**Small six-axis industrial arm**

**Who needs it, and why**
- Machine shops and assembly firms that load lathes, mills and test stations by hand. They need one arm that reaches from a tray into a machine through a small door.

**Performance**
- Payload 7 kg, centre of mass up to 100 mm ahead of the flange and 50 mm off its axis
- Reach 906 mm from the first axis to the wrist centre
- Repeatability ±0.05 mm
- Speeds of at least 300°/s at waist, shoulder and elbow, 400°/s at roll and bend, 600°/s at the flange
- Travel of at least ±150° at waist and roll, ±105° at bend
- Holds its pose when power fails

**Size and mass**
- At most 60 kg, so that a small hoist places it
- Shoulder and upper arm at most 300 mm wide
- The wrist and 300 mm of forearm behind it pass a 160 mm square opening, without the gripper's plug and hoses

**Surroundings**
- Coolant, chips and hosing down: IP67
- Two shifts a day, short cycles

**Must fit**
- Grippers to ISO 9409-1-31.5-4-M5
- Gripper services on the forearm: M12 eight-pole socket, three M5 air ports
- Our present cabinet: six 200 V servo drives, 24 V brake outputs. All its cables plug in at the base
- A flat table or pedestal with four M12 threads on a 184 mm square

**Business**
- 1,200 arms a year
- Middle price class: cost matters, but not before accuracy and sealing
- We have machining, sheet metal, finishing and assembly. Suppliers cover foundry work of all kinds, forging, extrusion, plastics, rubber, heat treatment, plating, electronics and drive components.

## Design

**What 7 kg at 906 mm asks of each joint**

The payload weighs 68.7 N. With its offsets it sits √(185² + 50²) = 192 mm from the bend axis, because the flange face is 85 mm out. The links are 440 mm and √(435² + 35²) = 436 mm, and the shoulder stands 30 mm ahead of the waist: 30 + 440 + 436 = 906 mm.

The payload's static moments are:
- bend, and roll with the wrist bent: 68.7 × 0.192 = 13 Nm
- elbow: 68.7 × 0.628 = 43 Nm
- shoulder: 68.7 × 1.068 = 73 Nm
- flange: 68.7 × 0.05 = 3.4 Nm

Repeatability of 0.05 mm at 906 mm is 11 arc seconds at the waist.

**Where the drives can go**

| Choice | Alternative | Why it loses | Taken |
|---|---|---|---|
| Gearing | Planetary | One arc minute of backlash is 0.26 mm at full reach | Strain-wave units with crossed-roller output bearings |
| Waist motor | Upright in the turret | 33 mm free between floor and barrel; the motor is 125 mm long behind its flange | In the base, with a belt to a hollow reducer |
| Elbow motor | In line with axis 3 | 60 + 36 + 110 mm on one side and 128 on the other is 334 mm wide | Across the trunk, belt drive |
| Bend motor | In line with axis 5 | 35 + 28 + 82 + 57 = 202 mm will not pass the opening | In the forearm, belt drive |
| Shoulder support | Second bearing in the far ear | Both ears must be bored in line across a 147 mm gap | Reducer bearing alone |
| Links | Milled from solid | The upper arm needs a 208 × 590 × 166 mm block: 55 kg | Cored castings |

The shoulder motor lies in line inside the barrel, and its tail stands out into the far ear. Reducer, oil chamber and motor take 45 + 16 + 125 = 186 mm, so the turret is 270 mm wide over its covers. The far ear carries the harness loop.

**Torque and speed, axis by axis**

Rated torque is motor torque × ratio × 0.75, and × 0.97 where there is a belt. At the shoulder and flange the reducer's rating is slightly lower and counts. The controller caps the peaks.

| Axis | Motor | Reducer | Rated / peak | Speed |
|---|---|---|---|---|
| Waist | 750 W | size 32, 80:1 | 139 / 300 Nm | 355°/s |
| Shoulder | 750 W | size 32, 100:1 | 178 / 430 Nm | 355°/s |
| Elbow | 400 W | size 25, 80:1 | 73 / 160 Nm | 355°/s |
| Roll | 100 W | size 20, 50:1, belt 1.5:1 | 17 / 40 Nm | 480°/s |
| Bend | 100 W | size 20, 80:1 | 18 / 40 Nm | 450°/s |
| Flange | 100 W | size 17, 50:1 | 11 / 20 Nm | 705°/s |

The motors turn at up to 6,000 rpm. The shoulder needs 59.2 × 100 = 5,920 rpm, and roll and bend use all 6,000.

The shoulder has 178 − 73 = 105 Nm left for the arm's own weight. I estimate 28 kg beyond it, so the common centre must lie within 105 / (28 × 9.81) = 0.38 m of the axis. That is why the heavy motor sits on axis 2 and the elbow motor sits 171 mm below axis 3. The model's masses must still show that this is enough; if not, the arm must become lighter.

The roller rings carry the tilting loads. With the shoulder at its peak I estimate 575 Nm at the waist, against a rating of 580. At roll I estimate 184 Nm against 187. The controller must therefore limit axes 1 to 3 to 31 rad/s², which is full speed in 0.2 s. Margins of 1 and 2% on estimates prove nothing yet: both loads must be worked out, and the limit lowered if they exceed the ratings.

**Elbow and wrist held on both sides**

At elbow and bend the reducer fixes the joint on one side. On the other, a hollow steel sleeve carries a ball bearing with 0.5 mm of axial float, so the two supports do not fight. The harness enters through the sleeve.

The wrist barrel is 74 mm wide in a 77 mm slot. Above and below, the slot opens to 83 mm so that the Ø80 nose swings through.

**Stops**

The waist stop is a soft steel pin with an Ø18 neck. It is meant to bend in a crash and be renewed. But its push of up to 15 kN at 0.13 m is 2 kNm, most of which the shoulder's roller ring, rated at 580 Nm, would bear. A softer stop with a longer stroke must be worked out and crash-tested. The elbow has polyurethane pads, sized for the payload's ½ × 7 × (0.628 × 6.2)² = 53 J at full speed. Forearm, wrist and drive add to that, so the pads must be enlarged for the whole energy and crash-tested before release. The shoulder block takes the drive's peak, 430 / 0.1 = 4.3 kN, but not a crash at full speed. Before release it must give way to a stop with a yielding part, as at the waist, that halts the arm from full speed with 7 kg at full stretch. Its stroke and the load on the ear and on the waist's roller ring have to be worked out and crash-tested, and may cost some shoulder travel, for which the brief sets no figure.

**Materials and processes at 1,200 a year**

| Pieces | Material | Process | What it asks of the shape |
|---|---|---|---|
| Six links, six covers | A356 | Sand cast, milled, painted | 1.2° basic draft, 2 mm stock on the links' seats, 7 mm basic link wall |
| Nose, turret lid, shoulder covers | 6061-T6 | Turned, drilled, painted | Round sections |
| Pulleys | 6061-T6 | Turned, grooves milled, anodised | One flange, open at the other end |
| Tool flange, hub, sleeves | C45 | Turned, blackened; sleeve journals ground | Bearing and seal lands on one axis |
| Motor plates, cover bridge | S235 | Laser cut, drilled in a jig, zinc plated | Flat, stock gauges |
| Brackets, finger, stay | DC01 | Laser cut, bent, zinc plated | One or two bends |
| Service and connector plates; shoulder stop | 6061-T6; S235 | Laser cut, holes milled | Flat, stock gauges |
| Clamp rings; wear rings; bottom plate | C45; stainless 304; DC01 | Laser cut | Flat |
| Waist stop pin; elbow pads | S355; TPU | Turned; milled from plate | Round section; flat arc |
| Cable tubes | Acetal | Injection moulded | Draft, thin even wall |
| Face seals | NBR | Compression moulded | One section per ring |
| Gaskets; slide films | NBR; PET | Die cut | Flat |

Pressure dies for twelve castings would cost too much at this volume, and the hollow links need sand cores, which pressure casting would crush. The foundry supplies the links in T6.

**Keeping water out**

All covers but the round shoulder ones sit on 1 mm gaskets squeezed to 0.8 mm. The shoulder covers, the sleeves, the nose and the seats of reducers 2, 3, 5 and 6 have O-rings. Face seals close the waist, shoulder and roll seams, and radial seals close the sleeve sides of elbow and wrist. Their drive sides and the flange rely on the reducers' own seals, which the supplier must confirm for IP67. An IP67 vent evens out the pressure.

The shoulder's free end sways against the far ear, so its seal has a longer lip, bent 1.6 mm in place of 1.

**Harness through moving joints**

Everything plugs in at the base and runs inside. Acetal tubes keep the harness off the fast hollow shafts. At roll, an 11.6 mm bundle in a 17.1 mm bore fills (11.6 / 17.1)² = 46%.

Loops at waist, shoulder and elbow and a helix in the forearm take up the turning. Motor 6 has its own lead, coiled flat round axis 5 between two slide films. At the end of travel I estimate that it bends to a 9 mm radius, where 10 is usual. Before release the coil must be laid out anew to keep 10 mm over the whole travel. The model still has the old coil, pin and pads, and the shoulder block without a yielding part.

Motors with brakes and absolute encoders, reducers, belts, bearings, radial seals, connectors, vent and battery are bought.

**Building and servicing it**

1. Waist reducer, belt and motor go into the base, then the turret goes on.
2. The upper arm is lowered between the ears with its reducer. The hub joins it to the turret, and motor 2 enters through the far ear.
3. Elbow housing, forearm and wrist body follow, each with its reducer and belt drive.
4. Motor 6, nose, reducer and flange go in as one cartridge.
5. The harness is tied link by link, and the covers close last. Only the turret's lid, before the upper arm, and the service plate go on earlier.

Belts are tightened by sliding the slotted motor plates, reached under covers, and at the waist from under the base and through the connector opening. The encoder battery sits behind the connector plate, whose leads let it swing aside.

**Check against the brief**

| Target | Verdict |
|---|---|
| 7 kg with offsets | Payload moments are within every joint's rated torque; with the arm's own weight, to be worked out and tested. The shoulder has little in hand at full stretch |
| Reach 906 mm | Met |
| ±0.05 mm | To be tested |
| Speeds | Met by motor speed: 355, 480, 450 and 705°/s |
| Travel | Met: ±170° waist and roll, ±120° bend |
| Holds pose | A brake on every motor; holding torque to be tested |
| 60 kg | Met: 52 kg |
| 300 mm width | Met: 270 mm |
| 160 mm opening | Met with the wrist straight: 140 wide, 137 high over the service socket |
| IP67 | To be tested, with the arm moving |
| Two shifts | Missed: the wrist lead bends to a 9 mm radius, where 10 is usual. To be tested once it keeps 10 mm; reducer life, belt life and motor heat are still to be worked out |
| Flange, services, cabinet, table | Met but for the cabinet: ISO pattern, M12 and three M5 ports, four Ø13.5 foot holes on 184 mm. Cabinet open: 200 V motors and 24 V brakes match, but the buyer must say whether its drives give 4.2, 2.6 and 1 A and read the encoders |
| 1,200 a year | Processes suit it; foundry capacity to be confirmed |
| Middle price | Not costed; suppliers' prices are needed first |

Trade-offs and open points:
- Open: the waist and roll bearings run close to their ratings, which the supplier must confirm once the loads are known.
- After any crash, the stops are renewed and the axes mastered again.
- Open: the forearm's floor may hold a small casting void, so first castings are to be sectioned, and the feeding changed if they show one.

design.py (build123d, millimetres) builds the pieces and their assembly, and ends with product, the parts list, where each made piece names the folder of its shop programs. Part 1 of 5:

FILE: design.py
"""Six-axis industrial arm, 7 kg payload, 906 mm reach.

Each link is drawn in its own frame, with the upper arm upright and the forearm level: the robot faces -y, and
axes 2, 3 and 5 lie along x. Axes 3 and 5 have their drives on the -x side and the harness on the +x side.
At axis 2 it is the other way round, so that the stop lies beside the bearing.
"""
import math
from functools import cache
from typing import NamedTuple

from build123d import *


# ---------------------------------------------------------------- skeleton and pose
SHOULDER_Z, SHOULDER_Y = 380, -30
UPPER_ARM, ELBOW_OFFSET, FOREARM, FLANGE_OUT = 440, 35, 435, 85
POSE_2, POSE_3, POSE_5 = -14, 59.5, 44.5
CENTRE, SIDES = ((0, 0),), ("+X", "-X")
AXIS_2, AXIS_3, AXIS_4, AXIS_5 = (SHOULDER_Y, SHOULDER_Z), (0, UPPER_ARM), (0, ELBOW_OFFSET), (-FOREARM, 0)

# ---------------------------------------------------------------- shop sizes
STOCK = 2  # left on cast faces that are machined
DRAFT = 1.2  # castings swell by this angle toward their parting
WALL, COVER_WALL = 7, 3.6
SCREW_BOSS = 10  # slim enough to be fed through the wall as it freezes
LEAD_IN, EDGE_BREAK = 0.5, 0.3
PLAY, FLOAT = 0.03, 0.09  # taken off a spigot that centres in an H7 bore, and off one that lines itself up with a reducer
RING_GRIP = 0.02  # taken off an N7 bearing seat
GASKET, GASKET_GAP = 1, 0.8  # as cut and as squeezed
GASKET_BAND = 4  # narrow, and 40 Shore A, so that the covers' screws can squeeze it
SQUEEZE, GROOVE = 0.2, 2  # of an O-ring's cord, and the width of a face groove
FOIL, THIN_PLATE, BOTTOM_T, PLATE, WAIST_PLATE, THICK_PLATE, PANEL_T, STOP_T = 0.3, 1.52, 3.04, 4.76, 6.35, 7.94, 9.53, 19.05  # stock gauges
PITCH = {3: 0.5, 4: 0.7, 5: 0.8, 6: 1, 8: 1.25, 10: 1.5, 12: 1.5, 16: 1.5}
CLEAR = {3: 3.4, 4: 4.5, 5: 5.5, 6: 6.6, 8: 9, 10: 11}
DRILL_POINT = 140


class Motor(NamedTuple):
    """AC servo motor: flange face on z = 0, shaft toward +z."""
    frame: int
    pilot: int
    circle: int
    screw: int
    screws: int
    flange: int
    shaft: int
    shaft_length: int
    stator: int
    brake: int
    encoder: int
    encoder_d: int
    sockets: tuple  # (plug, mouth, way out, row of pins)


class Reducer(NamedTuple):
    """Housed strain-wave unit: output face on z = 0, input toward +z."""
    size: int  # pitch diameter of the gear, in tenths of an inch
    output: int
    proud: float
    race: int  # pitch diameter of the crossed rollers
    body: int
    flange: int
    flange_z: tuple
    length: float
    pilot: tuple  # diameter, height
    case_ring: tuple  # count, circle, screw
    output_ring: tuple
    thread: int
    shaft: int
    bore: int
    shaft_end: float
    recess: tuple  # diameter and depth, in the output face
    ratio: int
    dowel: tuple = ()  # in the output face: diameter, length, radius, and the length of its head
    input_ring: tuple = ()  # in the end of a hollow shaft
    spigot: int = 0  # the case is turned down to this at both ends, beyond its gear


class FaceSeal(NamedTuple):
    bore: float
    outside: float
    depth: float = 4  # of its groove
    press: float = 1  # how far the lip is bent
    tuck: float = 0.5  # how far the free lip ends inside the groove's outer flank


class Pulley(NamedTuple):
    """HTD pulley with one flange, on z = 0. It is keyed to a solid shaft, or bolted to the end of a hollow one."""
    teeth: int
    pitch: int
    bore: int
    screw: tuple = ()  # size and length of the set screw, in the flange, that keeps a keyed pulley from sliding
    hollow: Reducer = None


# ---------------------------------------------------------------- drives
PLUGS = {"Mini-Fit 2x3": (14, 10, 9), "Micro-Fit 2x3": (10, 7, 6), "JST PH 7": (16, 5, 5), "JST GH 7": (10.2, 4.4, 3)}
MOTOR_750 = Motor(80, 70, 90, 5, 4, 6, 19, 30, 75, 30, 20, 62, (("Mini-Fit 2x3", (46, -7, -70), (0, 0, -1), (0, 1, 0)), ("JST PH 7", (43.5, 13, -70), (0, 0, -1), (0, 1, 0))))
MOTOR_400 = Motor(60, 50, 70, 4, 4, 6, 14, 30, 65, 27, 18, 50, (("Micro-Fit 2x3", (11, 0, -112), (0, 0, -1), (0, 1, 0)), ("JST PH 7", (-11, 0, -112), (0, 0, -1), (0, 1, 0))))
MOTOR_100 = Motor(40, 30, 46, 4, 2, 5, 8, 18, 52, 18, 12, 32, (("Micro-Fit 2x3", (22, -5, -47), (1, 0, 0), (0, 1, 0)), ("JST GH 7", (22, -5, -40.3), (1, 0, 0), (0, 1, 0))))
MOTOR_PILOT = 2.5
KEYS = {8: (3, 1.2), 14: (5, 2), 19: (6, 2.5)}  # DIN 6885: width, and height above the shaft
REDUCER_1 = Reducer(32, 90, 4, 111, 122, 142, (35, 45), 45, (90, 4), (12, 132, 5), (12, 60, 6), 13, 50, 38, 67.5, (46, 2), 80, (5, 12, 39, 6), (6, 44, 3))
REDUCER_2 = Reducer(32, 90, 4, 111, 122, 142, (35, 45), 45, (80, 4), (12, 132, 5), (8, 55, 10), 16, 32, 19, 50, (26, 5), 100, (6, 16, 33, 8))
REDUCER_3 = Reducer(25, 67, 5, 67, 86, 107, (26, 36), 36, (60, 4), (10, 96, 5), (8, 42, 8), 12, 14, 0, 61, (20, 4), 80, (4, 12, 25, 5))
REDUCER_4 = Reducer(20, 56, 4, 70, 78, 90, (18, 28), 28, (50, 3), (12, 84, 3), (8, 42, 5), 9, 32, 21, 44, (34, 2), 50, (4, 10, 21, 5), (6, 27, 3))
REDUCER_5 = Reducer(20, 45, 4, 50, 70, 70, (9, 26), 28, (24, 1.5), (12, 64, 3), (8, 25, 4), 13, 8, 0, 42, (10, 2), 80, (3, 8, 17, 3), spigot=56)
REDUCER_6 = Reducer(17, 42, 0, 44, 62, 67, (0, 4.9), 24.5, (24, 2), (8, 52, 3), (12, 30, 3), 6, 16, 8, 26.5, (12, 2.5), 50)
RACE_SCREWS = (8, 56)  # count and circle of the screws that hold reducer 6 together
OIL_PORTS = (6, 68, 8)  # count, circle and diameter, in the back of reducer 2
INPUT_THREAD = 6
DIAMOND_FIT = 0.02, -0.01  # an output's diamond pin: its p6 shank is pressed into the link, and its g6 head slips into the reducer's H7 hole
GATE_FLAT = 0.8  # on a cable tube's collar, so that the gate's stub stays clear of the recess
CLAMP_RINGS = {REDUCER_1: 12, REDUCER_3: 16, REDUCER_4: 11}  # width of the steel ring that spreads the load of the output's bolt heads over the casting
BELTS = {5: (12, 0.57, 1.7), 3: (6, 0.38, 1.2)}  # pitch: width, pitch line, back
GROOVES, GROOVE_FLANK = {5: (2.16, 1.6, 0.48), 3: (1.28, 0.91, 0.3)}, 7  # HTD 5M and 3M: depth, root radius and tip radius; flank angle
PULLEY_FLANGE, PULLEY_RIM, PULLEY_WEB, PULLEY_STOCK, BELT_ROOM = 1.6, 2, 5, 0.2, 1
WAIST_PULLEY, WAIST_PINION = Pulley(40, 5, REDUCER_1.shaft, hollow=REDUCER_1), Pulley(40, 5, MOTOR_750.shaft, (4, 12))
ELBOW_PULLEY = Pulley(24, 5, MOTOR_400.shaft, (4, 6))
ROLL_PULLEY, WRIST_PULLEY = Pulley(42, 3, REDUCER_4.shaft, hollow=REDUCER_4), Pulley(28, 3, MOTOR_100.shaft, (3, 6))
ELBOW_BEARING, WRIST_BEARING = (60, 78, 10), (35, 47, 7)  # 6812 and 6807: bore, outside, width
ELBOW_SEAL, WRIST_SEAL = (70, 78, 5), (40, 47, 4)  # shaft seals, in front of these bearings
END_FLOAT = 0.5  # a support bearing slides on its sleeve, because the reducer locates the joint

# ---------------------------------------------------------------- base
BASE_H, BASE_R, BASE_LOW_R = 200, 116, 108
FOOT, FOOT_H, FOOT_CORNER, FOOT_BLEND, FOOT_BOLTS, FOOT_HOLE = 212, 20, 14, 5, 184, 13.5  # an 18 mm socket comes straight down past the barrel
BOLT_SEAT_Z, BOLT_SEAT_D = 18.5, 25  # for M12 heads on ISO 7089 washers
LABEL_W, LABEL_Z, LABEL_T = 90, (73, 131), 0.2
FOOT_DOWELS = ((-94, -60), (94, 60))
BOX_W, BOX_Y, BOX_H = 142, 205, 176  # connector box, narrow enough for a torque wrench on the rear foot bolts
DECK_Z, DECK, LEDGE_Z, BOTTOM_Z = 170, 11.5, 18, 6.5
HATCH = (84, 62, 182)  # opening underneath: radius, half width, rear end
HATCH_RIM = 12
PLINTH_W, PLINTH_H = 160, 15  # under the box
MOTOR_1_AT, MOTOR_1_Z, BELT_1_Z = (0, 100), 133, 149
HOOK_AT, HOOK_D = (0, 46), 6  # in the motor plate: a spring balance pulls here, through the connector opening, to tension the belt
PANEL_W, PANEL_H, PANEL_Z, PANEL_RIM = 140, 146, 90, 12
POWER_AT, SIGNAL_AT, USER_AT, AIR_AT, BOARD_AT, BATTERY_AT, EARTH_AT = (36, 84), (-10, 127), (-45, 137), (-45, 110), (-22, 78), (-22, 46), (36, 143)
POWER_CUTOUT, POWER_BOLTS, SIGNAL_HOLE, SIGNAL_BOLTS = (35, 72), (32, 83), 30, 31
BOARD, BOARD_BOLTS, BOARD_T, BOARD_LIFT, BATTERY_BOLTS = (62, 32), (54, 24), 1.6, 6, 62
BASE_TIE, BASE_EARTH_AT = (64, 20, 72), (30, 162, 158)
# The turret's lug meets a soft steel pin half a degree past each end of the range. In a crash at full speed (270 J) the pin's neck bends through 35 degrees
# at 15 kN or less, which lug and post bear; the pin is then renewed
WAIST_STOP_AT, POST_Y, POST_R, POST_FOOT = (0, 212), 170, 19, 76
PIN_D, PIN_NECK, PIN_TIP, PIN_SCREW, STOP_SLEEVE = 20, 18, 127, (6, 8), (23, 18)
RIB, BASE_RIBS, TRUNK_RIBS = 5.5, (150, 210, 270, 330), (135, 175)  # thickness, angles and heights
WAIST_SEAL, SHOULDER_SEAL, ROLL_SEAL = FaceSeal(202, 214), FaceSeal(150, 158), FaceSeal(98, 106)
BARREL_SEAL = FaceSeal(146, 160, depth=5, press=1.6, tuck=2.5)  # its long lip follows the cable ear as the barrel's free end sways, and folds into the groove
BARREL_RELIEF_D, BARREL_RELIEF = 163, 0.5  # keeps that end off its wear ring
SEAL_GRIP = 0.8  # a seal's oversize in its groove
SEAL_LAND, SEAL_STRETCH = 2, 0.4  # the groove's inner wall, which backs the seal against water from outside, and its oversize in the seal's bore
WEAR_RINGS = {"waist": (204, 220), "shoulder": (151, 161), "roll": (97, 110)}  # bright-rolled stainless tracks for the lips: bore and outside
WELL_R = WAIST_SEAL.bore / 2 - SEAL_LAND - STOCK  # round reducer 1, left as cast
JOINT_GAP = 1.5

# ---------------------------------------------------------------- turret
TURRET_Z = BASE_H + JOINT_GAP
EAR_R, BARREL_X, EAR_X = 83, 72, 127
EAR_IN = BARREL_X + JOINT_GAP
EAR_RAMP, EAR_RAMP_ANGLE = 1.5, 30  # cast lead-in that lifts the seals' lips as the arm goes in between the ears
# side view, as corners (y, z, radius); a negative radius is hollow
TURRET_SIDE = ((*AXIS_2, EAR_R), (-144, 284, -64), (-140, 206, 12), (-140, 170, 12), (140, 170, 12), (140, 212, 12), (140, 320, -92))
# level ellipses (z, y of the middle, half width, half depth)
TURRET_ROWS = ((194, 0, 116, 116), (232, -1, 117, 116), (270, -6, 122, 116), (310, -16, 133, 116), (345, -25, 144, 118), (380, -30, 151, 122), (415, -30, 145, 117), (445, -30, 129, 104), (470, -30, 102, 82))
FLOOR_Z, TURRET_EDGE = 262, 8
SADDLE = ((-150, 490, 10), (-150, 224, 10), (-50, FLOOR_Z - 60, -60), (50, FLOOR_Z - 60, -60), (150, 224, 10), (150, 490, 10))
LUG_W, LUG_Y, LUG_Z, LUG_BLEND = 18, -137, 221, 14
STOP_MET, CRADLE_PLAY, CRADLE_NOSE = (131, -96), 1.5, 9  # shoulder angles at which the stop block lands squarely in a cradle on the drive ear
LID_D, LID_T, LID_HOLE, LID_BOLTS, LID_SEAT = 110, 3, 90, 99, FLOOR_Z - 1.5
WAIST_FACE = DECK_Z + REDUCER_1.length
WEB_Z, TURRET_TIE, TURRET_EARTH_AT = WAIST_FACE + 10, (-41.2, -6), (0, 40.5)
HUB_SEAT, HUB_D, HUB_FLANGE, HUB_T, HUB_BOLTS, HUB_WEB = 100, 84, 114, 11, 100, 12
# The drive ear carries the whole arm: its inner wall runs down to the web, with a window for the breather's air, and ribs tie it to its outer wall
EAR_WINDOW, EAR_WINDOW_AT, EAR_RIBS, EAR_RIB_TOP = (36, 18), (-5, 240), (-40, 30), 305
EAR_TIES, BARREL_TIE = (24, -75), 15  # degrees forward of upright
CAP_RIM, CAP_X, CAP_FACE, CAP_SEAL_D = 126, 121, 135, 130
EAR_LEDGE, EAR_HOLE, LOOP_R = CAP_X - PLATE, 110, 52
CAP_D, CAP_LAND, CAP_GROOVE, CAP_CORD = 124, 128, (0.9, 4.15), 3.5  # O-ring groove: root, lands, start and width, cord
CAP_BOLTS, CAP_TURN, PRY_GROOVE = 90, 16, (121, 1.85)  # a blade goes into this groove (root and width) to lever the cover off
CAP_T, CAP_HOLLOW, SCREW_RING, CAP_SPACER = 5, 78, (4.5, 1), (8, 8)  # the spacer's hexagon and stud
BRIDGE_ARM, BRIDGE_END, BRIDGE_BOLTS = 14, 128, 119
BREATHER_AT, BREATHER_X = (48, 268), 108
MARK_W, MARK_L, MARK_DEPTH = 3.2, 9, 2  # mastering notches

# ---------------------------------------------------------------- upper arm
TRUNK_X, TRUNK_CROWN, TRUNK_EDGE = 71, 3, 9
TRUNK_SIDE = ((0, 0, 81), (102, 82, -30), (62, 330, 12), (-17, 330, 12), (-66, 104, -36))
CHEEK_IN, CHEEK_X, ARM_COVER_X, ARM_COVER_EDGE, CHEEK_BLEND = 65.5, 104, 128, 14, 20
ARM_COVER_BEVEL, ARM_COVER_KNEE = 16, {"+X": 285, "-X": 266}  # the covers slope in below these heights; the far one has to clear the motor's pulley
CHEEK_SIDE = ((*AXIS_3, 67), (3, 260, 28), (41, 262, 30))
CHEEK_FLARE = ((58, 62), (71, 28), (86, 10), (CHEEK_X + STOCK, 0))  # (x, how much further down the cheek reaches there)
CORE_FLARE = (46, 22, 8, 0)  # the same reaches for the core, which keep the slanted wall at its thickness
CHEEK_WEB = -19  # in front of this, a web joins each cheek to the trunk
ELBOW_NOTCH = (-52, 387)
SCOOP_D, SCOOP_Y, SCOOP_WALL, SCOOP_FOLDS = 158, (-80, -205), 4, (68.5, -198.5)  # lets the forearm roll with the elbow pressed into either buffer
CROTCH = ((-14, UPPER_ARM - 3, 126.5), (40, UPPER_ARM, 126.5))
ARM_COVER_SPOTS = ((-43, 483), (-51.5, 393), (-35, 323), (-14, 245), (62, 250), (63.5, 323), (62, 393), (43, 483))
STOP_AT, STOP_PITCH, STOP_W, STOP_X, STOP_SINK, STOP_BAND = (9.5, 99.5), 47, 18, 65, 10, 3.5
BUFFER_MET, BUFFER_W, BUFFER_T, BUFFER_RIB, BUFFER_PAD = (65.5, -195.5), 28, 12.7, 18, 15  # elbow angles at which the lugs meet it; the pad lies between lug and rib
RIB_CORE = 7, 12  # width and depth to which the buffer's rib is cored out from behind
TRACK_X, TRACK_W = 71.5, 30  # floor of the rebate in each cheek, and the width that it leaves for lug and buffer
REDUCER_2_SEAT, BARREL_MOUTH = BARREL_X - REDUCER_2.length, BARREL_SEAL.bore - 2 * SEAL_LAND
MOTOR_2_X, MOTOR_2_TURN = REDUCER_2_SEAT - 16, 30
# With the arm 15 degrees back, the fill and level plug of reducer 2 is as high as its axis, and the drain is under it
OIL_X, OIL_ANGLES, OIL_PLUG, OIL_THREAD = MOTOR_2_X + 8, (15, 285), (8, 1, 8), 11  # DIN 906 plug: size, pitch and length
ELBOW_FACE, ELBOW_WEB = -60, -49  # output face of reducer 3, and the inside of the wall that is bolted to it
REDUCER_3_SEAT = ELBOW_FACE - REDUCER_3.flange_z[0]
MOTOR_3_AT, PLATE_3_RISE, BELT_3_X = (24, UPPER_ARM - 170.8), 62.5, -108.5
SLEEVE_3_SEAT, SLEEVE_3_D, SLEEVE_3_FLANGE, SLEEVE_3_BOLTS, SLEEVE_3_T = 76, ELBOW_SEAL[0], 92, 82, 4
STAY_AT, ARM_EARTH_AT = (14, 332), (SLEEVE_3_SEAT + 4, 42, 338)

# ---------------------------------------------------------------- elbow housing
ELBOW_X, ELBOW_BOSS_X, ELBOW_BOSS_D, LINK_CROWN, LINK_EDGE = 57, 63.5, 104, 4.5, 6
ELBOW_SIDE = ((-110, 82, 14), (-110, -12, 14), (-78, -56, -28), (0, 0, 63), (72, -14, 30), (80, 28, 38), (66, 90, 12))
ELBOW_HUMP = ((-95, 70, 56), (-45, 70, 56), (40, 60, 52))  # over motor 4: (y, half height, half width) about axis 4
ELBOW_FRONT, ELBOW_REAR, ELBOW_GAUGE, HUMP_BLEND = -87, 68, (61, 64), 20
ELBOW_LUG, ELBOW_LUG_D, ELBOW_LUG_X = (69, 155), 24, TRACK_X - 2  # stop lug on each side: radius and angle
ELBOW_MOUTH = (102, -34, 95)  # rear opening: width, bottom, top
ELBOW_COVER_SPOTS = ((-47, 87), (47, 87), (-47, -29), (47, -29))
ROLL_FACE = -91  # output face of reducer 4
REDUCER_4_SEAT, ROLL_MOUTH = ROLL_FACE + REDUCER_4.length, ROLL_SEAL.bore - 2 * SEAL_LAND
ROLL_WALL, PLATE_4_Y, BELT_4_Y, MOTOR_4_AT = -52, -36, -45.5, (0, ELBOW_OFFSET + 36.9)
ELBOW_TIE, ROLL_TIE, ELBOW_EARTH_AT = (27, 6.5), (6.5, ELBOW_OFFSET), (42, 56, -4)  # the harness is tied on axis 3 and on axis 4
ELBOW_BEARING_X = ELBOW_BOSS_X - ELBOW_SEAL[2] - END_FLOAT - ELBOW_BEARING[2]

# ---------------------------------------------------------------- forearm
FOREARM_SIDE = ((*AXIS_5, 49.5), (-200, -21, 40), (-60, -45, 16), (-60, 45, 16), (-200, 21, 40))
FOREARM_X, FORK_X, FORK_IN, FORK_FLOOR, FORK_ROOT = 57, 47, 38.5, 44, 26
FORK_GAP, FORK_LAND = 41.5, 34  # where the nose swings through, above and below a land of this half height, the cheeks are relieved
FOREARM_ROOT, COVER_END, FORK_END = ELBOW_FRONT - JOINT_GAP, -193, -355
FOREARM_COVER_SPOTS = ((-476, 0), *((y, s * z) for y, z in ((-404, 42), (-307, 46.5), (-213, 51)) for s in (1, -1)))
FIXING_SPOTS = ((-350, 20), (-350, -20))
MOTOR_5_AT, MOTOR_5_X, MOTOR_5_PAD, BELT_5_X = (-300, 0), -54, (48, 68), -68.5
BLISTER_R, BLISTER_X, BLISTER_END, BLISTER_EDGE = 41.5, -83, -284, 20  # over reducer 5 and its belt
ACCESS_D, ROOT_WEB, FOREARM_TIE, FORK_TIE, FOREARM_EARTH_AT = 55, ROLL_FACE - 9, (-222, -7), (-358, -8), (-36, -256, -26)
ROOT_HOLE, FORK_TIE_X = 32, 41
COIL_X, COIL_R, LINER = 54.4, 34, 0.3  # milled room in the cover for the wrist's lead, which lies between two slide films
SERVICE_Y, SERVICE_L, SERVICE_W, SERVICE_Z, SERVICE_BOLTS = -250, 86, 28, 55, 74
TOOL_SOCKET_Y, AIR_Y, AIR_PITCH = -267, -237, 10
SLEEVE_5_D, SLEEVE_5_FLANGE, SLEEVE_5_BOLTS, SLEEVE_5_T = WRIST_SEAL[0], 60, 50, 3

# ---------------------------------------------------------------- wrist
WRIST_X, WRIST_R, WRIST_END_R, WRIST_REAR, WRIST_FRONT, NECK_BLEND = 37, 45, 40, 29, -49, 8
WRIST_CAP_SPOTS = tuple((x, z) for x in (-29, 29) for z in (-21, 21))
BEND_FACE, WRIST_ROOM, WRIST_MOUTH = -35, (-21.5, 23.5, 22.5), 42  # room for motor 6: x from, x to, half height
WRIST_BEARING_X = WRIST_X - WRIST_SEAL[2] - END_FLOAT - WRIST_BEARING[2]
NOSE_D, NOSE_END, NOSE_BOLTS, NOSE_SPIGOT, MOTOR_6_Y, NOSE_WALL = 80, -72, 74, 62, -47, 5.5
GREASE_Y, GREASE_TURN, GREASE_SEAT = -54.5, 30, NOSE_D / 2 - 3.5
GAUGE_AT, GAUGE_HOLES, GAUGE_PAD, GAUGE_Z = (7, -40), (14, 8), 22, 41  # pad for the mastering gauge
TOOL_D, TOOL_T, TOOL_BOLTS, TOOL_RECESS, TOOL_DOWEL = 40, 8, 31.5, (20, 4), 5  # ISO 9409-1-31.5-4-M5
TOOL_SCREW_ANGLES = (75, 105, 165, 195, 255, 285)  # six of the reducer's twelve holes

# ---------------------------------------------------------------- harness brackets
BRACKET_FOOT, BRACKET_STEM, BRACKET_BAR, BRACKET_H, BRACKET_BEND, BRACKET_BOLTS = (22, 11), 10, (30, 7), 21, 1, (14, 7)
STAY_FOOT, STAY_LEG, STAY_ANGLE, STAY_BEND = 32, 150, 20, 3  # the stay reaches from the cheek down into the trunk
FINGER_X, FINGER_AT, FINGER_W, FINGER_BAR = (21, 51), (9, -3), 6, (12, 3.5)  # the wrist's finger: from and to, its face toward axis 5 and its middle
FINGER_FOOT, FINGER_BOLTS = (24, 32, 15.5), (28, 24)  # from, to and half width; place and pitch
MOUNT_REACH, MOUNT_H = 8, 4.5  # tie mount: from its screw to its bridge, and the bridge's top
TERMINAL, WASHER, SPRING_WASHER = 0.8, (9, 0.8), (7, 1.2)  # under an earth screw's head: the ring terminal, and its captive washers (outside, thickness)


# ================================================================ modelling helpers
WAYS = {"X": Vector(1, 0, 0), "Y": Vector(0, 1, 0), "Z": Vector(0, 0, 1)}
CUT, KEEP = Mode.SUBTRACT, Mode.INTERSECT
SLOPE = math.tan(math.radians(DRAFT))


def sign(side):
    return -1 if side[0] == "-" else 1


def way(side):
    return WAYS[side[-1]] * sign(side)


def point(side, at, spot=(0, 0)):
    """A spot is (y, z) across X, (x, z) across Y and (x, y) across Z."""
    u, v = spot
    return Vector({"X": (at, u, v), "Y": (u, at, v), "Z": (u, v, at)}[side[-1]])


def level(axis, at):
    return {"X": Plane.YZ.offset(at), "Y": Plane.XZ.offset(-at), "Z": Plane.XY.offset(at)}[axis[-1]]


def stand(side, at, spot=(0, 0), turn=0):
    """The place of a piece whose z looks toward that side."""
    return Plane(point(side, at, spot), WAYS["Y" if side[-1] == "X" else "X"], way(side)).location * Rot(0, 0, turn)


def polar(r, angle, about=(0, 0)):
    return about[0] + r * math.cos(math.radians(angle)), about[1] + r * math.sin(math.radians(angle))


def ring(count, circle, about=(0, 0), first=0.5):
    return tuple(polar(circle / 2, (k + first) * 360 / count, about) for k in range(count))


def grid(w, h, about=(0, 0)):
    return tuple(dict.fromkeys((about[0] + u * w / 2, about[1] + v * h / 2) for u in (-1, 1) for v in (-1, 1)))


def oblong(u0, u1, v0, v1, r):
    return (u0 + r, v0 + r, r), (u1 - r, v0 + r, r), (u1 - r, v1 - r, r), (u0 + r, v1 - r, r)


def panel(w, h, r, about=(0, 0)):
    return oblong(about[0] - w / 2, about[0] + w / 2, about[1] - h / 2, about[1] + h / 2, r)


def outline(corners, inset=0):
    """The face inside straight lines that touch the round corners (u, v, radius), listed anticlockwise."""
    rounds = [(Vector(u, v), r - inset) for u, v, r in corners]
    pairs = list(zip(rounds, rounds[1:] + rounds[:1]))
    normals = [math.atan2((b - a).Y, (b - a).X) - math.acos((ra - rb) / (b - a).length) for (a, ra), (b, rb) in pairs]

    def on(corner, angle):
        return corner[0] + Vector(math.cos(angle), math.sin(angle)) * corner[1]

    edges = []
    for k, (corner, following) in enumerate(pairs):
        hand = math.copysign(1, corner[1])
        turn = hand * (hand * (normals[k] - normals[k - 1]) % math.tau)
        edges.append(Edge.make_three_point_arc(*(on(corner, normals[k - 1] + turn * f) for f in (0, 0.5, 1))))
        edges.append(Edge.make_line(on(corner, normals[k]), on(following, normals[k])))
    face = Face(Wire(edges))
    return face if face.normal_at().Z > 0 else -face


def pad(axis, start, end, shape, mode=Mode.ADD, taper=0):
    """Extrudes a sketch, or an outline given by its corners, from start to end."""
    face = outline(shape) if isinstance(shape, tuple) else shape
    along = WAYS[axis] * math.copysign(1, end - start)
    faces = [f if f.normal_at().dot(along) > 0 else -f for f in (level(axis, start) * face).faces()]
    return extrude(faces, abs(end - start), taper=taper, mode=mode)


def boss(axis, start, end, d, spots=CENTRE, mode=Mode.ADD, taper=0):
    """Round bosses, or round holes; d holds at the start."""
    length, along = abs(end - start), WAYS[axis] * (end - start)
    planes = [Plane(point(axis, start, spot), z_dir=along) for spot in spots]
    top = d / 2 - length * math.tan(math.radians(taper))
    add([Solid.make_cone(d / 2, top, length, p) if taper else Solid.make_cylinder(d / 2, length, p) for p in planes], mode=mode)


def block(x, y, z, mode=Mode.ADD):
    add(Solid.make_box(*(abs(b - a) for a, b in (x, y, z)), Plane((min(x), min(y), min(z)))), mode=mode)


def lofted(sections, ruled=False):
    """A solid through side views (x, corners, inset)."""
    return Solid.make_loft([(level("X", x) * outline(corners, inset)).outer_wire() for x, corners, inset in sections], ruled)


def drafted(corners, half, inset=0):
    """A side view that holds at x = +-half and grows by the draft toward the parting at x = 0."""
    with BuildPart() as body:
        pad("X", 0, half, outline(corners, inset - half * SLOPE), taper=DRAFT)
        mirror(about=Plane.YZ)
    return body.part


def crowned(corners, half, crown, edge):
    """A side view that holds at x = 0, falls away by the crown toward both flat sides, and has round edges."""
    body = lofted([(-half, corners, crown), (0, corners, 0), (half, corners, crown)])
    sides = body.faces().sort_by(Axis.X)
    return body.fillet(edge, sides[0].edges() + sides[-1].edges())


def blend(part, body, r, mode=Mode.ADD, where=lambda middle: True):
    """Joins a body to the part that is being built, and rounds the seam."""
    before = part.part
    add(body, mode=mode)
    fillet([edge for edge in part.edges() if where(edge @ 0.5) and all(shape.shell().distance_to(edge @ 0.5) < 0.01 for shape in (before, body))], r)


def contour(points):
    """A turned section (r, z); a third number chamfers that corner."""
    out = []
    for before, here, after in zip(points[-1:] + points[:-1], points, points[1:] + points[:1]):
        corner = Vector(*here[:2])
        ends = [corner + (Vector(*other[:2]) - corner).normalized() * here[2] for other in (before, after)] if len(here) > 2 else [corner]
        out += [(round(p.X, 3), round(p.Y, 3)) for p in ends]
    return [p for p, q in zip(out, out[1:] + out[:1]) if p != q]


def turned(points, mode=Mode.ADD):
    revolve(Face(Wire.make_polygon([(r, 0, z) for r, z in contour(points)])), Axis.Z, mode=mode)


# ================================================================ machined features and screws
class Cut(NamedTuple):
    """One machined feature, from its mouth (at) to its floor (to); the tool comes from that side."""
    kind: str  # face, rim, pocket, flank, undercut, slot, seat, groove, fit, drill, ream, counterbore, countersink, tap, tap through
    name: str
    side: str
    at: float
    to: float
    d: float = 0
    spots: tuple = CENTRE
    shape: object = None  # of a face, rim, pocket, flank or undercut; an undercut's cutter has the diameter d, and goes in at the spot
    turn: float = 0  # about z
    width: float = GROOVE  # of a groove, whose mean diameter is d


class Bolts(NamedTuple):
    """A set of like screws, put in from that side; their heads bear at head, and the thread begins at joint."""
    link: str
    side: str
    head: float
    joint: float
    size: int
    length: int
    spots: tuple
    standard: str = "ISO4762"

    @property
    def kind(self):
        return f"{self.standard} M{self.size}x{self.length}"

    def tapped(self, name, through=None):
        if through is not None:
            return Cut("tap through", name, self.side, self.joint, through, self.size, self.spots)
        return Cut("tap", name, self.side, self.joint, self.head - sign(self.side) * (self.length + 1.6 * PITCH[self.size]), self.size, self.spots)

    def holes(self, name, side, at, to):
        return Cut("drill", name, side, at, to, CLEAR[self.size], self.spots)


class Gland(NamedTuple):
    """An O-ring, squeezed in the face that looks toward that side."""
    link: str
    side: str
    face: float
    spot: tuple
    bore: float
    cord: float

    @property
    def floor(self):
        return self.face - sign(self.side) * gland_depth(self.cord)

    def recess(self):
        """Round a spigot."""
        return Cut("seat", "O-ring recess", self.side, self.face, self.floor, gland_d(self.bore, self.cord), (self.spot,))

    def groove(self):
        return Cut("groove", "O-ring groove", self.side, self.face, self.floor, self.bore + self.cord, (self.spot,))


def gland_depth(cord):
    return round((1 - SQUEEZE) * cord, 2)


def gland_d(bore, cord):
    """The ring fills three quarters of such a recess."""
    return round(bore + 2.6 * cord, 1)


def tap_drill(size):
    return round(size - PITCH[size] + 0.01, 1)


def drill_tip(d):
    return d / 2 / math.tan(math.radians(DRILL_POINT / 2))


def drilled_depth(cut):
    """How deep the drill's full diameter goes."""
    return abs(cut.at - cut.to) + (2 * PITCH[cut.d] if cut.kind == "tap" else {"tap through": 0.5, "ream": 1}.get(cut.kind, 0))


def cut_section(cut):
    r, depth = cut.d / 2, abs(cut.at - cut.to)
    if cut.kind == "fit":
        return [(0, 0), (r + LEAD_IN, 0), (r, -LEAD_IN), (r, -depth), (0, -depth)]
    if cut.kind == "groove":
        return [(r - cut.width / 2, 0), (r + cut.width / 2, 0), (r + cut.width / 2, -depth), (r - cut.width / 2, -depth)]
    if cut.kind == "countersink":
        return [(0, 0), (r, 0), (0, -r)]
    if cut.kind == "drill":
        return [(0, 0), (r, 0), (r, -depth), (0, -depth - drill_tip(cut.d))]
    if cut.kind in ("tap", "ream"):
        core, deep = tap_drill(cut.d) if cut.kind == "tap" else cut.d - 0.2, drilled_depth(cut)
        return [(0, 0), (r, 0), (r, -depth), (core / 2, -depth), (core / 2, -deep), (0, -deep - drill_tip(core))]
    return [(0, 0), (r, 0), (r, -depth), (0, -depth)]


def cut_face(cut):
    if cut.kind == "slot":
        return outline(tuple((*spot, cut.d / 2) for spot in cut.spots))
    return outline(cut.shape) if isinstance(cut.shape, tuple) else cut.shape


def cut_solids(cut):
    if cut.kind in ("face", "rim", "pocket", "flank", "undercut", "slot"):
        return [Solid.extrude(f, WAYS[cut.side[-1]] * (cut.to - cut.at)) for f in (level(cut.side, cut.at) * cut_face(cut)).faces()]
    tool = Solid.revolve(Face(Wire.make_polygon([(r, 0, z) for r, z in cut_section(cut)])), 360, Axis.Z)
    return [Rot(0, 0, cut.turn) * stand(cut.side, cut.at, spot) * tool for spot in cut.spots]


def machine(cuts):
    """Takes the features off the part that is being built, in their order."""
    for cut in cuts:
        add(cut_solids(cut), mode=CUT, clean=False)


def bracket_spots(place, side):
    """Where the two screws of a cable bracket fall."""
    spots = [(place * Pos(s * BRACKET_BOLTS[0] / 2, BRACKET_BOLTS[1])).position for s in (-1, 1)]
    return tuple({"X": (p.Y, p.Z), "Y": (p.X, p.Z), "Z": (p.X, p.Y)}[side[-1]] for p in spots)


def bracket_bolts(link, side, at, *places):
    return Bolts(link, side, at + sign(side) * THIN_PLATE, at, 3, 6, sum((bracket_spots(p, side) for p in places), ()), "ISO7380")


def earth_bolt(link, side, at, spot):
    return Bolts(link, side, at + sign(side) * (TERMINAL + WASHER[1] + SPRING_WASHER[1]), at, 4, 8, (spot,), "DIN6900")


def motor_spots(motor, about=(0, 0), flip=1):
    spots = ring(4, motor.circle)[::4 // motor.screws]
    return tuple((about[0] + u, about[1] + flip * v) for u, v in spots)


def case_spots(unit, about=(0, 0)):
    return ring(*unit.case_ring[:2], about, 0 if unit in (REDUCER_2, REDUCER_3, REDUCER_4) else 0.5)


def output_spots(unit, about=(0, 0)):
    return ring(*unit.output_ring[:2], about)


def dowel_hole(unit, side, face):
    """For the pin that clocks a link on its reducer's output. Both holes are blind, so that the pin is captive."""
    d, length, r, head = unit.dowel
    return Cut("ream", "reducer dowel", side, face, face - sign(side) * (length - head + 0.5), d, ((r, 0),))


def seal_groove(seal, side, face, spot=(0, 0)):
    """Its two flanks squeeze the body of a face seal, and so hold it."""
    bore, outside = seal.bore + SEAL_STRETCH, seal.outside
    return Cut("groove", "seal groove", side, face, face - sign(side) * seal.depth, (bore + outside) / 2, (spot,), width=(outside - bore) / 2)


def mark(side, at, to, start, end):
    """A mastering notch: an axis is at zero when a 3 mm blade drops into the notches on both sides of its seam."""
    return Cut("slot", "mastering notch", side, at, to, MARK_W, (start, end))


def rim_mark(side, face, r):
    return mark(side, face, face - sign(side) * MARK_L, (-r - 3, 0), (MARK_DEPTH - r - MARK_W / 2, 0))


# ---------------------------------------------------------------- cable brackets, each in its link's frame
BASE_BRACKET = stand("-Z", BASE_TIE[2], BASE_TIE[:2], -90)
EAR_BRACKETS = [stand("+X", -EAR_LEDGE - THIN_PLATE, AXIS_2, a) * Pos(0, LOOP_R) for a in EAR_TIES]
BARREL_BRACKET = stand("-X", MOTOR_2_X, turn=180 - BARREL_TIE) * Pos(0, LOOP_R)
ELBOW_BRACKETS = [stand("+Y", PLATE_4_Y + PLATE, ELBOW_TIE, 180), stand("+Y", PLATE_4_Y + PLATE, ROLL_TIE, -90)]
FOREARM_WALL = WALL - FORK_X
FOREARM_BRACKET = stand("+X", FOREARM_WALL, FOREARM_TIE, 180)

# ---------------------------------------------------------------- O-rings
CASE_2_RING = Gland("upper arm", "+X", REDUCER_2_SEAT, (0, 0), REDUCER_2.pilot[0], 1.5)
MOTOR_2_RING = Gland("upper arm", "-X", MOTOR_2_X, (0, 0), 74, 1.5)
CASE_3_RING = Gland("upper arm", "-X", REDUCER_3_SEAT, AXIS_3, REDUCER_3.body + 1, 1)
SLEEVE_3_RING = Gland("upper arm", "+X", SLEEVE_3_SEAT, AXIS_3, SLEEVE_3_D, 1.5)
OUTPUT_3_RING = Gland("elbow housing", "-X", ELBOW_FACE, (0, 0), 58, 1.5)
CASE_5_RING = Gland("forearm", "-X", -FORK_FLOOR, AXIS_5, REDUCER_5.spigot, 1)
SLEEVE_5_RING = Gland("forearm", "+X", FORK_FLOOR, AXIS_5, SLEEVE_5_D, 1.5)
OUTPUT_5_RING = Gland("wrist", "-X", BEND_FACE, (0, 0), 40, 1.5)
NOSE_RING = Gland("wrist", "-Y", WRIST_FRONT, (0, 0), 65, 1.5)
CASE_6_RING = Gland("wrist", "-Y", TOOL_T - FLANGE_OUT + REDUCER_6.flange_z[1], (0, 0), REDUCER_6.body, 1.5)

# ---------------------------------------------------------------- screws
# Cap screws at the reducers and the shoulder stop are class 12.9, and their heads bear on steel; the others are 10.9. The earth screws are locked by
# captive spring washers, and all others by an anaerobic locker, which also seals the plugs and the threads that run through the fork's cheeks and the cover bridge.
PANEL_IN = BOX_Y + GASKET_GAP
PANEL_OUT = PANEL_IN + PANEL_T
SOCKET_Y = PANEL_OUT + GASKET_GAP
BOARD_Y = PANEL_IN - BOARD_LIFT
SERVICE_TOP = SERVICE_Z + GASKET_GAP + THICK_PLATE
STOP_SPOTS = grid(STOP_PITCH, 0, STOP_AT)
HATCH_SPOTS = (*(polar(HATCH[0] + HATCH_RIM / 2, a) for a in (20, -25, -70, -110, -155, 160)), *grid(2 * HATCH[1] + HATCH_RIM, 76, (0, 122)), *grid(64, 0, (0, HATCH[2] + HATCH_RIM / 2)))
PLATE_1_SPOTS, PLATE_3_SPOTS, PLATE_4_SPOTS, PLATE_5_SPOTS = grid(93, 52), grid(46, 20, (0, PLATE_3_RISE)), grid(60, 0), grid(24, 56)

CASE_1 = Bolts("base", "+Z", WAIST_FACE - REDUCER_1.flange_z[0], DECK_Z, 5, 20, case_spots(REDUCER_1))
MOTOR_1 = Bolts("base", "-Z", MOTOR_1_Z - MOTOR_750.flange, MOTOR_1_Z, 5, 12, motor_spots(MOTOR_750, MOTOR_1_AT))
PLATE_1 = Bolts("base", "-Z", MOTOR_1_Z, MOTOR_1_Z + WAIST_PLATE, 5, 16, tuple((u, MOTOR_1_AT[1] + v) for u, v in PLATE_1_SPOTS))
BOTTOM = Bolts("base", "-Z", BOTTOM_Z - GASKET_GAP - BOTTOM_T, BOTTOM_Z, 4, 10, HATCH_SPOTS, "ISO7380")
PANEL = Bolts("base", "+Y", PANEL_OUT, BOX_Y, 4, 16, (*grid(PANEL_W - PANEL_RIM, PANEL_H - PANEL_RIM, (0, PANEL_Z)), *grid(PANEL_W - PANEL_RIM, 0, (0, PANEL_Z)), *grid(0, PANEL_H - PANEL_RIM, (0, PANEL_Z))))
POWER = Bolts("base", "+Y", SOCKET_Y + 4, PANEL_OUT, 4, 10, grid(*POWER_BOLTS, POWER_AT))
SIGNAL = Bolts("base", "+Y", SOCKET_Y + 3, PANEL_OUT, 3, 8, grid(SIGNAL_BOLTS, SIGNAL_BOLTS, SIGNAL_AT))
BOARD_SCREWS = Bolts("base", "-Y", BOARD_Y - BOARD_T, BOARD_Y, 3, 6, grid(*BOARD_BOLTS, BOARD_AT), "ISO7380")
BATTERY = Bolts("base", "-Y", PANEL_IN - 2, PANEL_IN, 3, 6, grid(BATTERY_BOLTS, 0, BATTERY_AT), "ISO7380")
EARTH = earth_bolt("base", "-Y", PANEL_IN, EARTH_AT)
BASE_EARTH = earth_bolt("base", "-Z", BASE_EARTH_AT[2], BASE_EARTH_AT[:2])
PIN_LOCK = Bolts("base", "+Z", WAIST_STOP_AT[1] + (PIN_D - PLAY) / 2 + PIN_SCREW[1], WAIST_STOP_AT[1] + POST_R, *PIN_SCREW, ((0, (POST_Y + BOX_Y) / 2),), "ISO4026")
BASE_TIE_SCREWS = bracket_bolts("base", "-Z", BASE_TIE[2], BASE_BRACKET)
OUTPUT_1 = Bolts("turret", "+Z", WEB_Z + BOTTOM_T, WAIST_FACE, 6, 25, output_spots(REDUCER_1))
LID = Bolts("turret", "+Z", LID_SEAT + GASKET_GAP + LID_T, LID_SEAT, 3, 8, ring(4, LID_BOLTS), "ISO10642")
HUB = Bolts("turret", "+X", HUB_SEAT + HUB_T, HUB_SEAT, 6, 25, ring(12, HUB_BOLTS, AXIS_2, CAP_TURN / 30))
OUTPUT_2 = Bolts("turret", "+X", BARREL_X + HUB_WEB, BARREL_X, 10, 25, output_spots(REDUCER_2, AXIS_2))
NEAR_CAP, FAR_CAP = (Bolts("turret", s, sign(s) * CAP_FACE, sign(s) * CAP_X, 4, 20, ring(4, CAP_BOLTS, AXIS_2, 0.5 + CAP_TURN / 90), "ISO10642") for s in SIDES)
BRIDGE = Bolts("turret", "-X", -CAP_X, -EAR_LEDGE, 3, 10, ring(4, BRIDGE_BOLTS, AXIS_2, 0.5 + CAP_TURN / 90), "ISO10642")
TURRET_TIE_SCREW = Bolts("turret", "+Z", WEB_Z + BOARD_LIFT + 1.5, WEB_Z + BOARD_LIFT, 3, 6, (TURRET_TIE,), "ISO7380")  # on a spacer that lifts the harness over the bolt heads
TURRET_EARTH = earth_bolt("turret", "+Z", WEB_Z, TURRET_EARTH_AT)
EAR_TIE_SCREWS = bracket_bolts("turret", "-X", -EAR_LEDGE, *EAR_BRACKETS)
CASE_2 = Bolts("upper arm", "+X", BARREL_X - REDUCER_2.flange_z[0], REDUCER_2_SEAT, 5, 20, case_spots(REDUCER_2))
MOTOR_2 = Bolts("upper arm", "-X", MOTOR_2_X - MOTOR_750.flange, MOTOR_2_X, 5, 16, ring(4, MOTOR_750.circle, first=0.5 + MOTOR_2_TURN / 90))
STOP = Bolts("upper arm", "+X", STOP_X + STOP_T - STOP_SINK, STOP_X, 8, 25, STOP_SPOTS)
CASE_3 = Bolts("upper arm", "-X", ELBOW_FACE - REDUCER_3.length, REDUCER_3_SEAT, 5, 20, case_spots(REDUCER_3, AXIS_3))
SLEEVE_3 = Bolts("upper arm", "+X", SLEEVE_3_SEAT + SLEEVE_3_T, SLEEVE_3_SEAT, 4, 10, ring(4, SLEEVE_3_BOLTS, AXIS_3))
MOTOR_3 = Bolts("upper arm", "+X", REDUCER_3_SEAT + MOTOR_400.flange, REDUCER_3_SEAT, 4, 10, motor_spots(MOTOR_400, MOTOR_3_AT))
PLATE_3 = Bolts("upper arm", "-X", REDUCER_3_SEAT - PLATE, REDUCER_3_SEAT, 5, 16, tuple((MOTOR_3_AT[0] + u, MOTOR_3_AT[1] + v) for u, v in PLATE_3_SPOTS))
ARM_COVERS = {s: Bolts("upper arm", s, sign(s) * (CHEEK_X + 8), sign(s) * CHEEK_X, 4, 16, ARM_COVER_SPOTS) for s in SIDES}
BARREL_TIE_SCREWS = bracket_bolts("upper arm", "-X", MOTOR_2_X, BARREL_BRACKET)
STAY = Bolts("upper arm", "+X", SLEEVE_3_SEAT + BOTTOM_T, SLEEVE_3_SEAT, 3, 8, grid(BRACKET_BOLTS[0], 0, STAY_AT))
ARM_EARTH = earth_bolt("upper arm", "+X", ARM_EARTH_AT[0], ARM_EARTH_AT[1:])
OUTPUT_3 = Bolts("elbow housing", "+X", ELBOW_WEB + BOTTOM_T, ELBOW_FACE, 8, 25, output_spots(REDUCER_3))
ELBOW_EARTH = earth_bolt("elbow housing", "+Y", ELBOW_EARTH_AT[1], ELBOW_EARTH_AT[::2])
CASE_4 = Bolts("elbow housing", "-Y", ROLL_FACE + REDUCER_4.flange_z[0], REDUCER_4_SEAT, 3, 20, case_spots(REDUCER_4, AXIS_4))
MOTOR_4 = Bolts("elbow housing", "+Y", PLATE_4_Y + PLATE + MOTOR_100.flange, PLATE_4_Y + PLATE, 4, 10, motor_spots(MOTOR_100, MOTOR_4_AT))
PLATE_4 = Bolts("elbow housing", "+Y", PLATE_4_Y + PLATE, PLATE_4_Y, 4, 12, tuple((u, MOTOR_4_AT[1] + v) for u, v in PLATE_4_SPOTS))
ELBOW_COVER = Bolts("elbow housing", "+Y", ELBOW_REAR + 5, ELBOW_REAR, 4, 12, ELBOW_COVER_SPOTS)
ELBOW_TIE_SCREWS = bracket_bolts("elbow housing", "+Y", PLATE_4_Y + PLATE, *ELBOW_BRACKETS)
OUTPUT_4 = Bolts("forearm", "-Y", ROOT_WEB - BOTTOM_T, ROLL_FACE, 5, 20, output_spots(REDUCER_4))
CASE_5 = Bolts("forearm", "-X", BEND_FACE - REDUCER_5.flange_z[1], -FORK_FLOOR, 3, 22, case_spots(REDUCER_5, AXIS_5))
SLEEVE_5 = Bolts("forearm", "+X", FORK_FLOOR + SLEEVE_5_T, FORK_FLOOR, 3, 8, ring(4, SLEEVE_5_BOLTS, AXIS_5), "ISO10642")
MOTOR_5 = Bolts("forearm", "+X", MOTOR_5_X + MOTOR_100.flange, MOTOR_5_X, 4, 10, motor_spots(MOTOR_100, MOTOR_5_AT, -1))
PLATE_5 = Bolts("forearm", "-X", MOTOR_5_X - PLATE, MOTOR_5_X, 4, 12, tuple((MOTOR_5_AT[0] + u, v) for u, v in PLATE_5_SPOTS))
FOREARM_COVERS = {s: Bolts("forearm", s, sign(s) * (FORK_X + 4.5), sign(s) * FORK_X, 3, 8, FOREARM_COVER_SPOTS) for s in SIDES}

SERVICE = Bolts("forearm", "+Z", SERVICE_TOP, SERVICE_Z, 4, 14, grid(0, SERVICE_BOLTS, (0, SERVICE_Y)), "ISO10642")
FOREARM_TIE_SCREWS = bracket_bolts("forearm", "+X", FOREARM_WALL, FOREARM_BRACKET)
FORK_TIE_SCREW = Bolts("forearm", "+X", FORK_TIE_X + 1.5, FORK_TIE_X, 3, 6, (FORK_TIE,), "ISO7380")
FOREARM_EARTH = earth_bolt("forearm", "+X", FOREARM_EARTH_AT[0], FOREARM_EARTH_AT[1:])
FINGER = Bolts("wrist", "+Y", WRIST_REAR + THIN_PLATE, WRIST_REAR, 3, 6, grid(0, FINGER_BOLTS[1], (FINGER_BOLTS[0], 0)), "ISO7380")
OUTPUT_5 = Bolts("wrist", "+X", WRIST_ROOM[0], BEND_FACE, 4, 25, output_spots(REDUCER_5), "ISO10642")
MOTOR_6 = Bolts("wrist", "+Y", MOTOR_6_Y + MOTOR_100.flange, MOTOR_6_Y, 4, 10, motor_spots(MOTOR_100))
CASE_6 = Bolts("wrist", "+Y", MOTOR_6_Y, MOTOR_6_Y - NOSE_WALL, 3, 10, case_spots(REDUCER_6), "ISO10642")
NOSE = Bolts("wrist", "-Y", NOSE_END, WRIST_FRONT, 3, 30, ring(4, NOSE_BOLTS))
WRIST_CAP = Bolts("wrist", "+Y", WRIST_REAR + 3.5, WRIST_REAR, 3, 8, WRIST_CAP_SPOTS)
OUTPUT_6 = Bolts("tool flange", "-Y", 4 - FLANGE_OUT, TOOL_T - FLANGE_OUT, 3, 8, tuple(polar(REDUCER_6.output_ring[1] / 2, a) for a in TOOL_SCREW_ANGLES))
SCREWS = [CASE_1, MOTOR_1, PLATE_1, BOTTOM, PANEL, POWER, SIGNAL, BOARD_SCREWS, BATTERY, EARTH, BASE_EARTH, BASE_TIE_SCREWS, PIN_LOCK,
          OUTPUT_1, LID, HUB, OUTPUT_2, FAR_CAP, NEAR_CAP, BRIDGE, TURRET_TIE_SCREW, TURRET_EARTH, EAR_TIE_SCREWS,
          CASE_2, MOTOR_2, STOP, CASE_3, SLEEVE_3, MOTOR_3, PLATE_3, *ARM_COVERS.values(), BARREL_TIE_SCREWS, STAY, ARM_EARTH,
          OUTPUT_3, CASE_4, MOTOR_4, PLATE_4, ELBOW_COVER, ELBOW_TIE_SCREWS, ELBOW_EARTH,
          OUTPUT_4, CASE_5, SLEEVE_5, MOTOR_5, PLATE_5, *FOREARM_COVERS.values(), SERVICE, FOREARM_TIE_SCREWS, FORK_TIE_SCREW, FOREARM_EARTH,
          OUTPUT_5, FINGER, MOTOR_6, CASE_6, NOSE, WRIST_CAP, OUTPUT_6]


# ================================================================ castings
# Each is its skin (with stock on the faces to be machined), less its room (the core), less its cuts.
# The foundry delivers the links treated to T6, which the shop has no furnace for. It rounds the corners of the cores to R3
def casting(skin, room, cuts):
    add(skin)
    add(room, mode=CUT)
    machine(cuts)


# ---------------------------------------------------------------- base
def hatch(grow):
    """The keyhole-shaped opening under the base."""
    r, half, rear = (size + grow for size in HATCH)
    neck = math.sqrt((r + 21) ** 2 - (half + 20) ** 2)
    return outline(((0, 0, r), (half + 20, neck, -20), (half - 12 - grow, rear - 12 - grow, 12 + grow), (12 + grow - half, rear - 12 - grow, 12 + grow), (-half - 20, neck, -20)))


def base_radius(z):
    return BASE_LOW_R + (BASE_R - BASE_LOW_R) * (z + 10) / (BASE_H + 10)


@cache
def base_skin():
    with BuildPart() as foot:
        add(drafted(oblong(-FOOT, FOOT, -20, FOOT_H, 3), FOOT / 2 + 1))
        with BuildSketch(Plane.XZ):
            with Locations((base_radius(FOOT_H) + FOOT_BLEND, FOOT_H + FOOT_BLEND)):
                Rectangle(2 * FOOT_BLEND, 2 * FOOT_BLEND, align=Align.MAX)
                Circle(FOOT_BLEND, mode=CUT)
        revolve(axis=Axis.Z)
        edge = FOOT / 2 - FOOT_CORNER
        pad("Z", -10, 2 * FOOT_H, ((-edge, -edge, FOOT_CORNER), (0, -edge - edge * SLOPE, FOOT_CORNER), (edge, -edge, FOOT_CORNER),
                                   (edge, edge, FOOT_CORNER), (0, edge + edge * SLOPE, FOOT_CORNER), (-edge, edge, FOOT_CORNER)), KEEP)
    with BuildPart() as post:
        pad("Y", POST_Y - 5, BOX_Y + 5, ((*WAIST_STOP_AT, POST_R), (-POST_FOOT / 2, BOX_H - 10, 5), (POST_FOOT / 2, BOX_H - 10, 5)))
        add(drafted(oblong(POST_Y + 1, BOX_Y - 1, 0, 300, 5), POST_FOOT / 2 + 6), mode=KEEP)
    with BuildPart() as skin:
        add(drafted(oblong(0, BOX_Y + STOCK, -30, BOX_H, 10), BOX_W / 2))
        sides = skin.faces().sort_by(Axis.X)
        fillet(sides[0].edges() + sides[-1].edges(), 4)
        turned([(0, -10), (base_radius(-10), -10), (base_radius(BASE_H + 10), BASE_H + 10), (0, BASE_H + 10)])
        add(drafted(oblong(0, BOX_Y - 3, -20, PLINTH_H, 3), PLINTH_W / 2))
        add(foot.part)
        add(drafted(oblong(-200, 300, -STOCK, BASE_H + STOCK, 5), BASE_R + 2), mode=KEEP)
        add(post.part)
    return skin.part


@cache
def base_room():
    with BuildPart() as room:
        pad("Z", LEDGE_Z, BOX_H - WALL, oblong(WALL - BOX_W / 2, BOX_W / 2 - WALL, 30, BOX_Y - 12, 10))
        boss("Z", DECK_Z - DECK, BASE_H, 2 * BASE_R - 12, mode=CUT)
        turned([(0, LEDGE_Z), (BASE_LOW_R - WALL, LEDGE_Z, 4), (BASE_R - WALL - 2, DECK_Z - DECK, 4), (0, DECK_Z - DECK)])
        boss("Z", MOTOR_1_Z, BOX_H - WALL - 2, 36, [MOTOR_1_AT])  # over the motor's shaft
        boss("Z", BOX_H, PLATE_1.joint - STOCK, 19, PLATE_1.spots, CUT, 3)
        boss("Z", BOX_H, BASE_EARTH.joint - STOCK, 13, BASE_EARTH.spots, CUT, 3)
        for angle in BASE_RIBS:
            pad("Z", LEDGE_Z - 1, DECK_Z, tuple((*polar(r, angle), RIB / 2) for r in (HATCH[0] + 6, BASE_R)), CUT)
        pad("Z", BASE_TIE[2] - STOCK, BASE_TIE[2] + 8, oblong(BASE_TIE[0] - 2, BASE_R, BASE_TIE[1] - 14, BASE_TIE[1] + 14, 4), CUT)
        pad("Z", -20, LEDGE_Z + 1, hatch(0))
        pad("Y", BOX_Y - 20, BOX_Y + 20, panel(PANEL_W - 2 * PANEL_RIM, PANEL_H - 2 * PANEL_RIM, 6, (0, PANEL_Z)))
        boss("Z", MOTOR_1_Z, BASE_H, REDUCER_1.pilot[0] - 2 * STOCK)
        turned([(0, DECK_Z + STOCK), (WELL_R, DECK_Z + STOCK, 4), (WELL_R + 1, BASE_H + 20), (0, BASE_H + 20)])
    return room.part
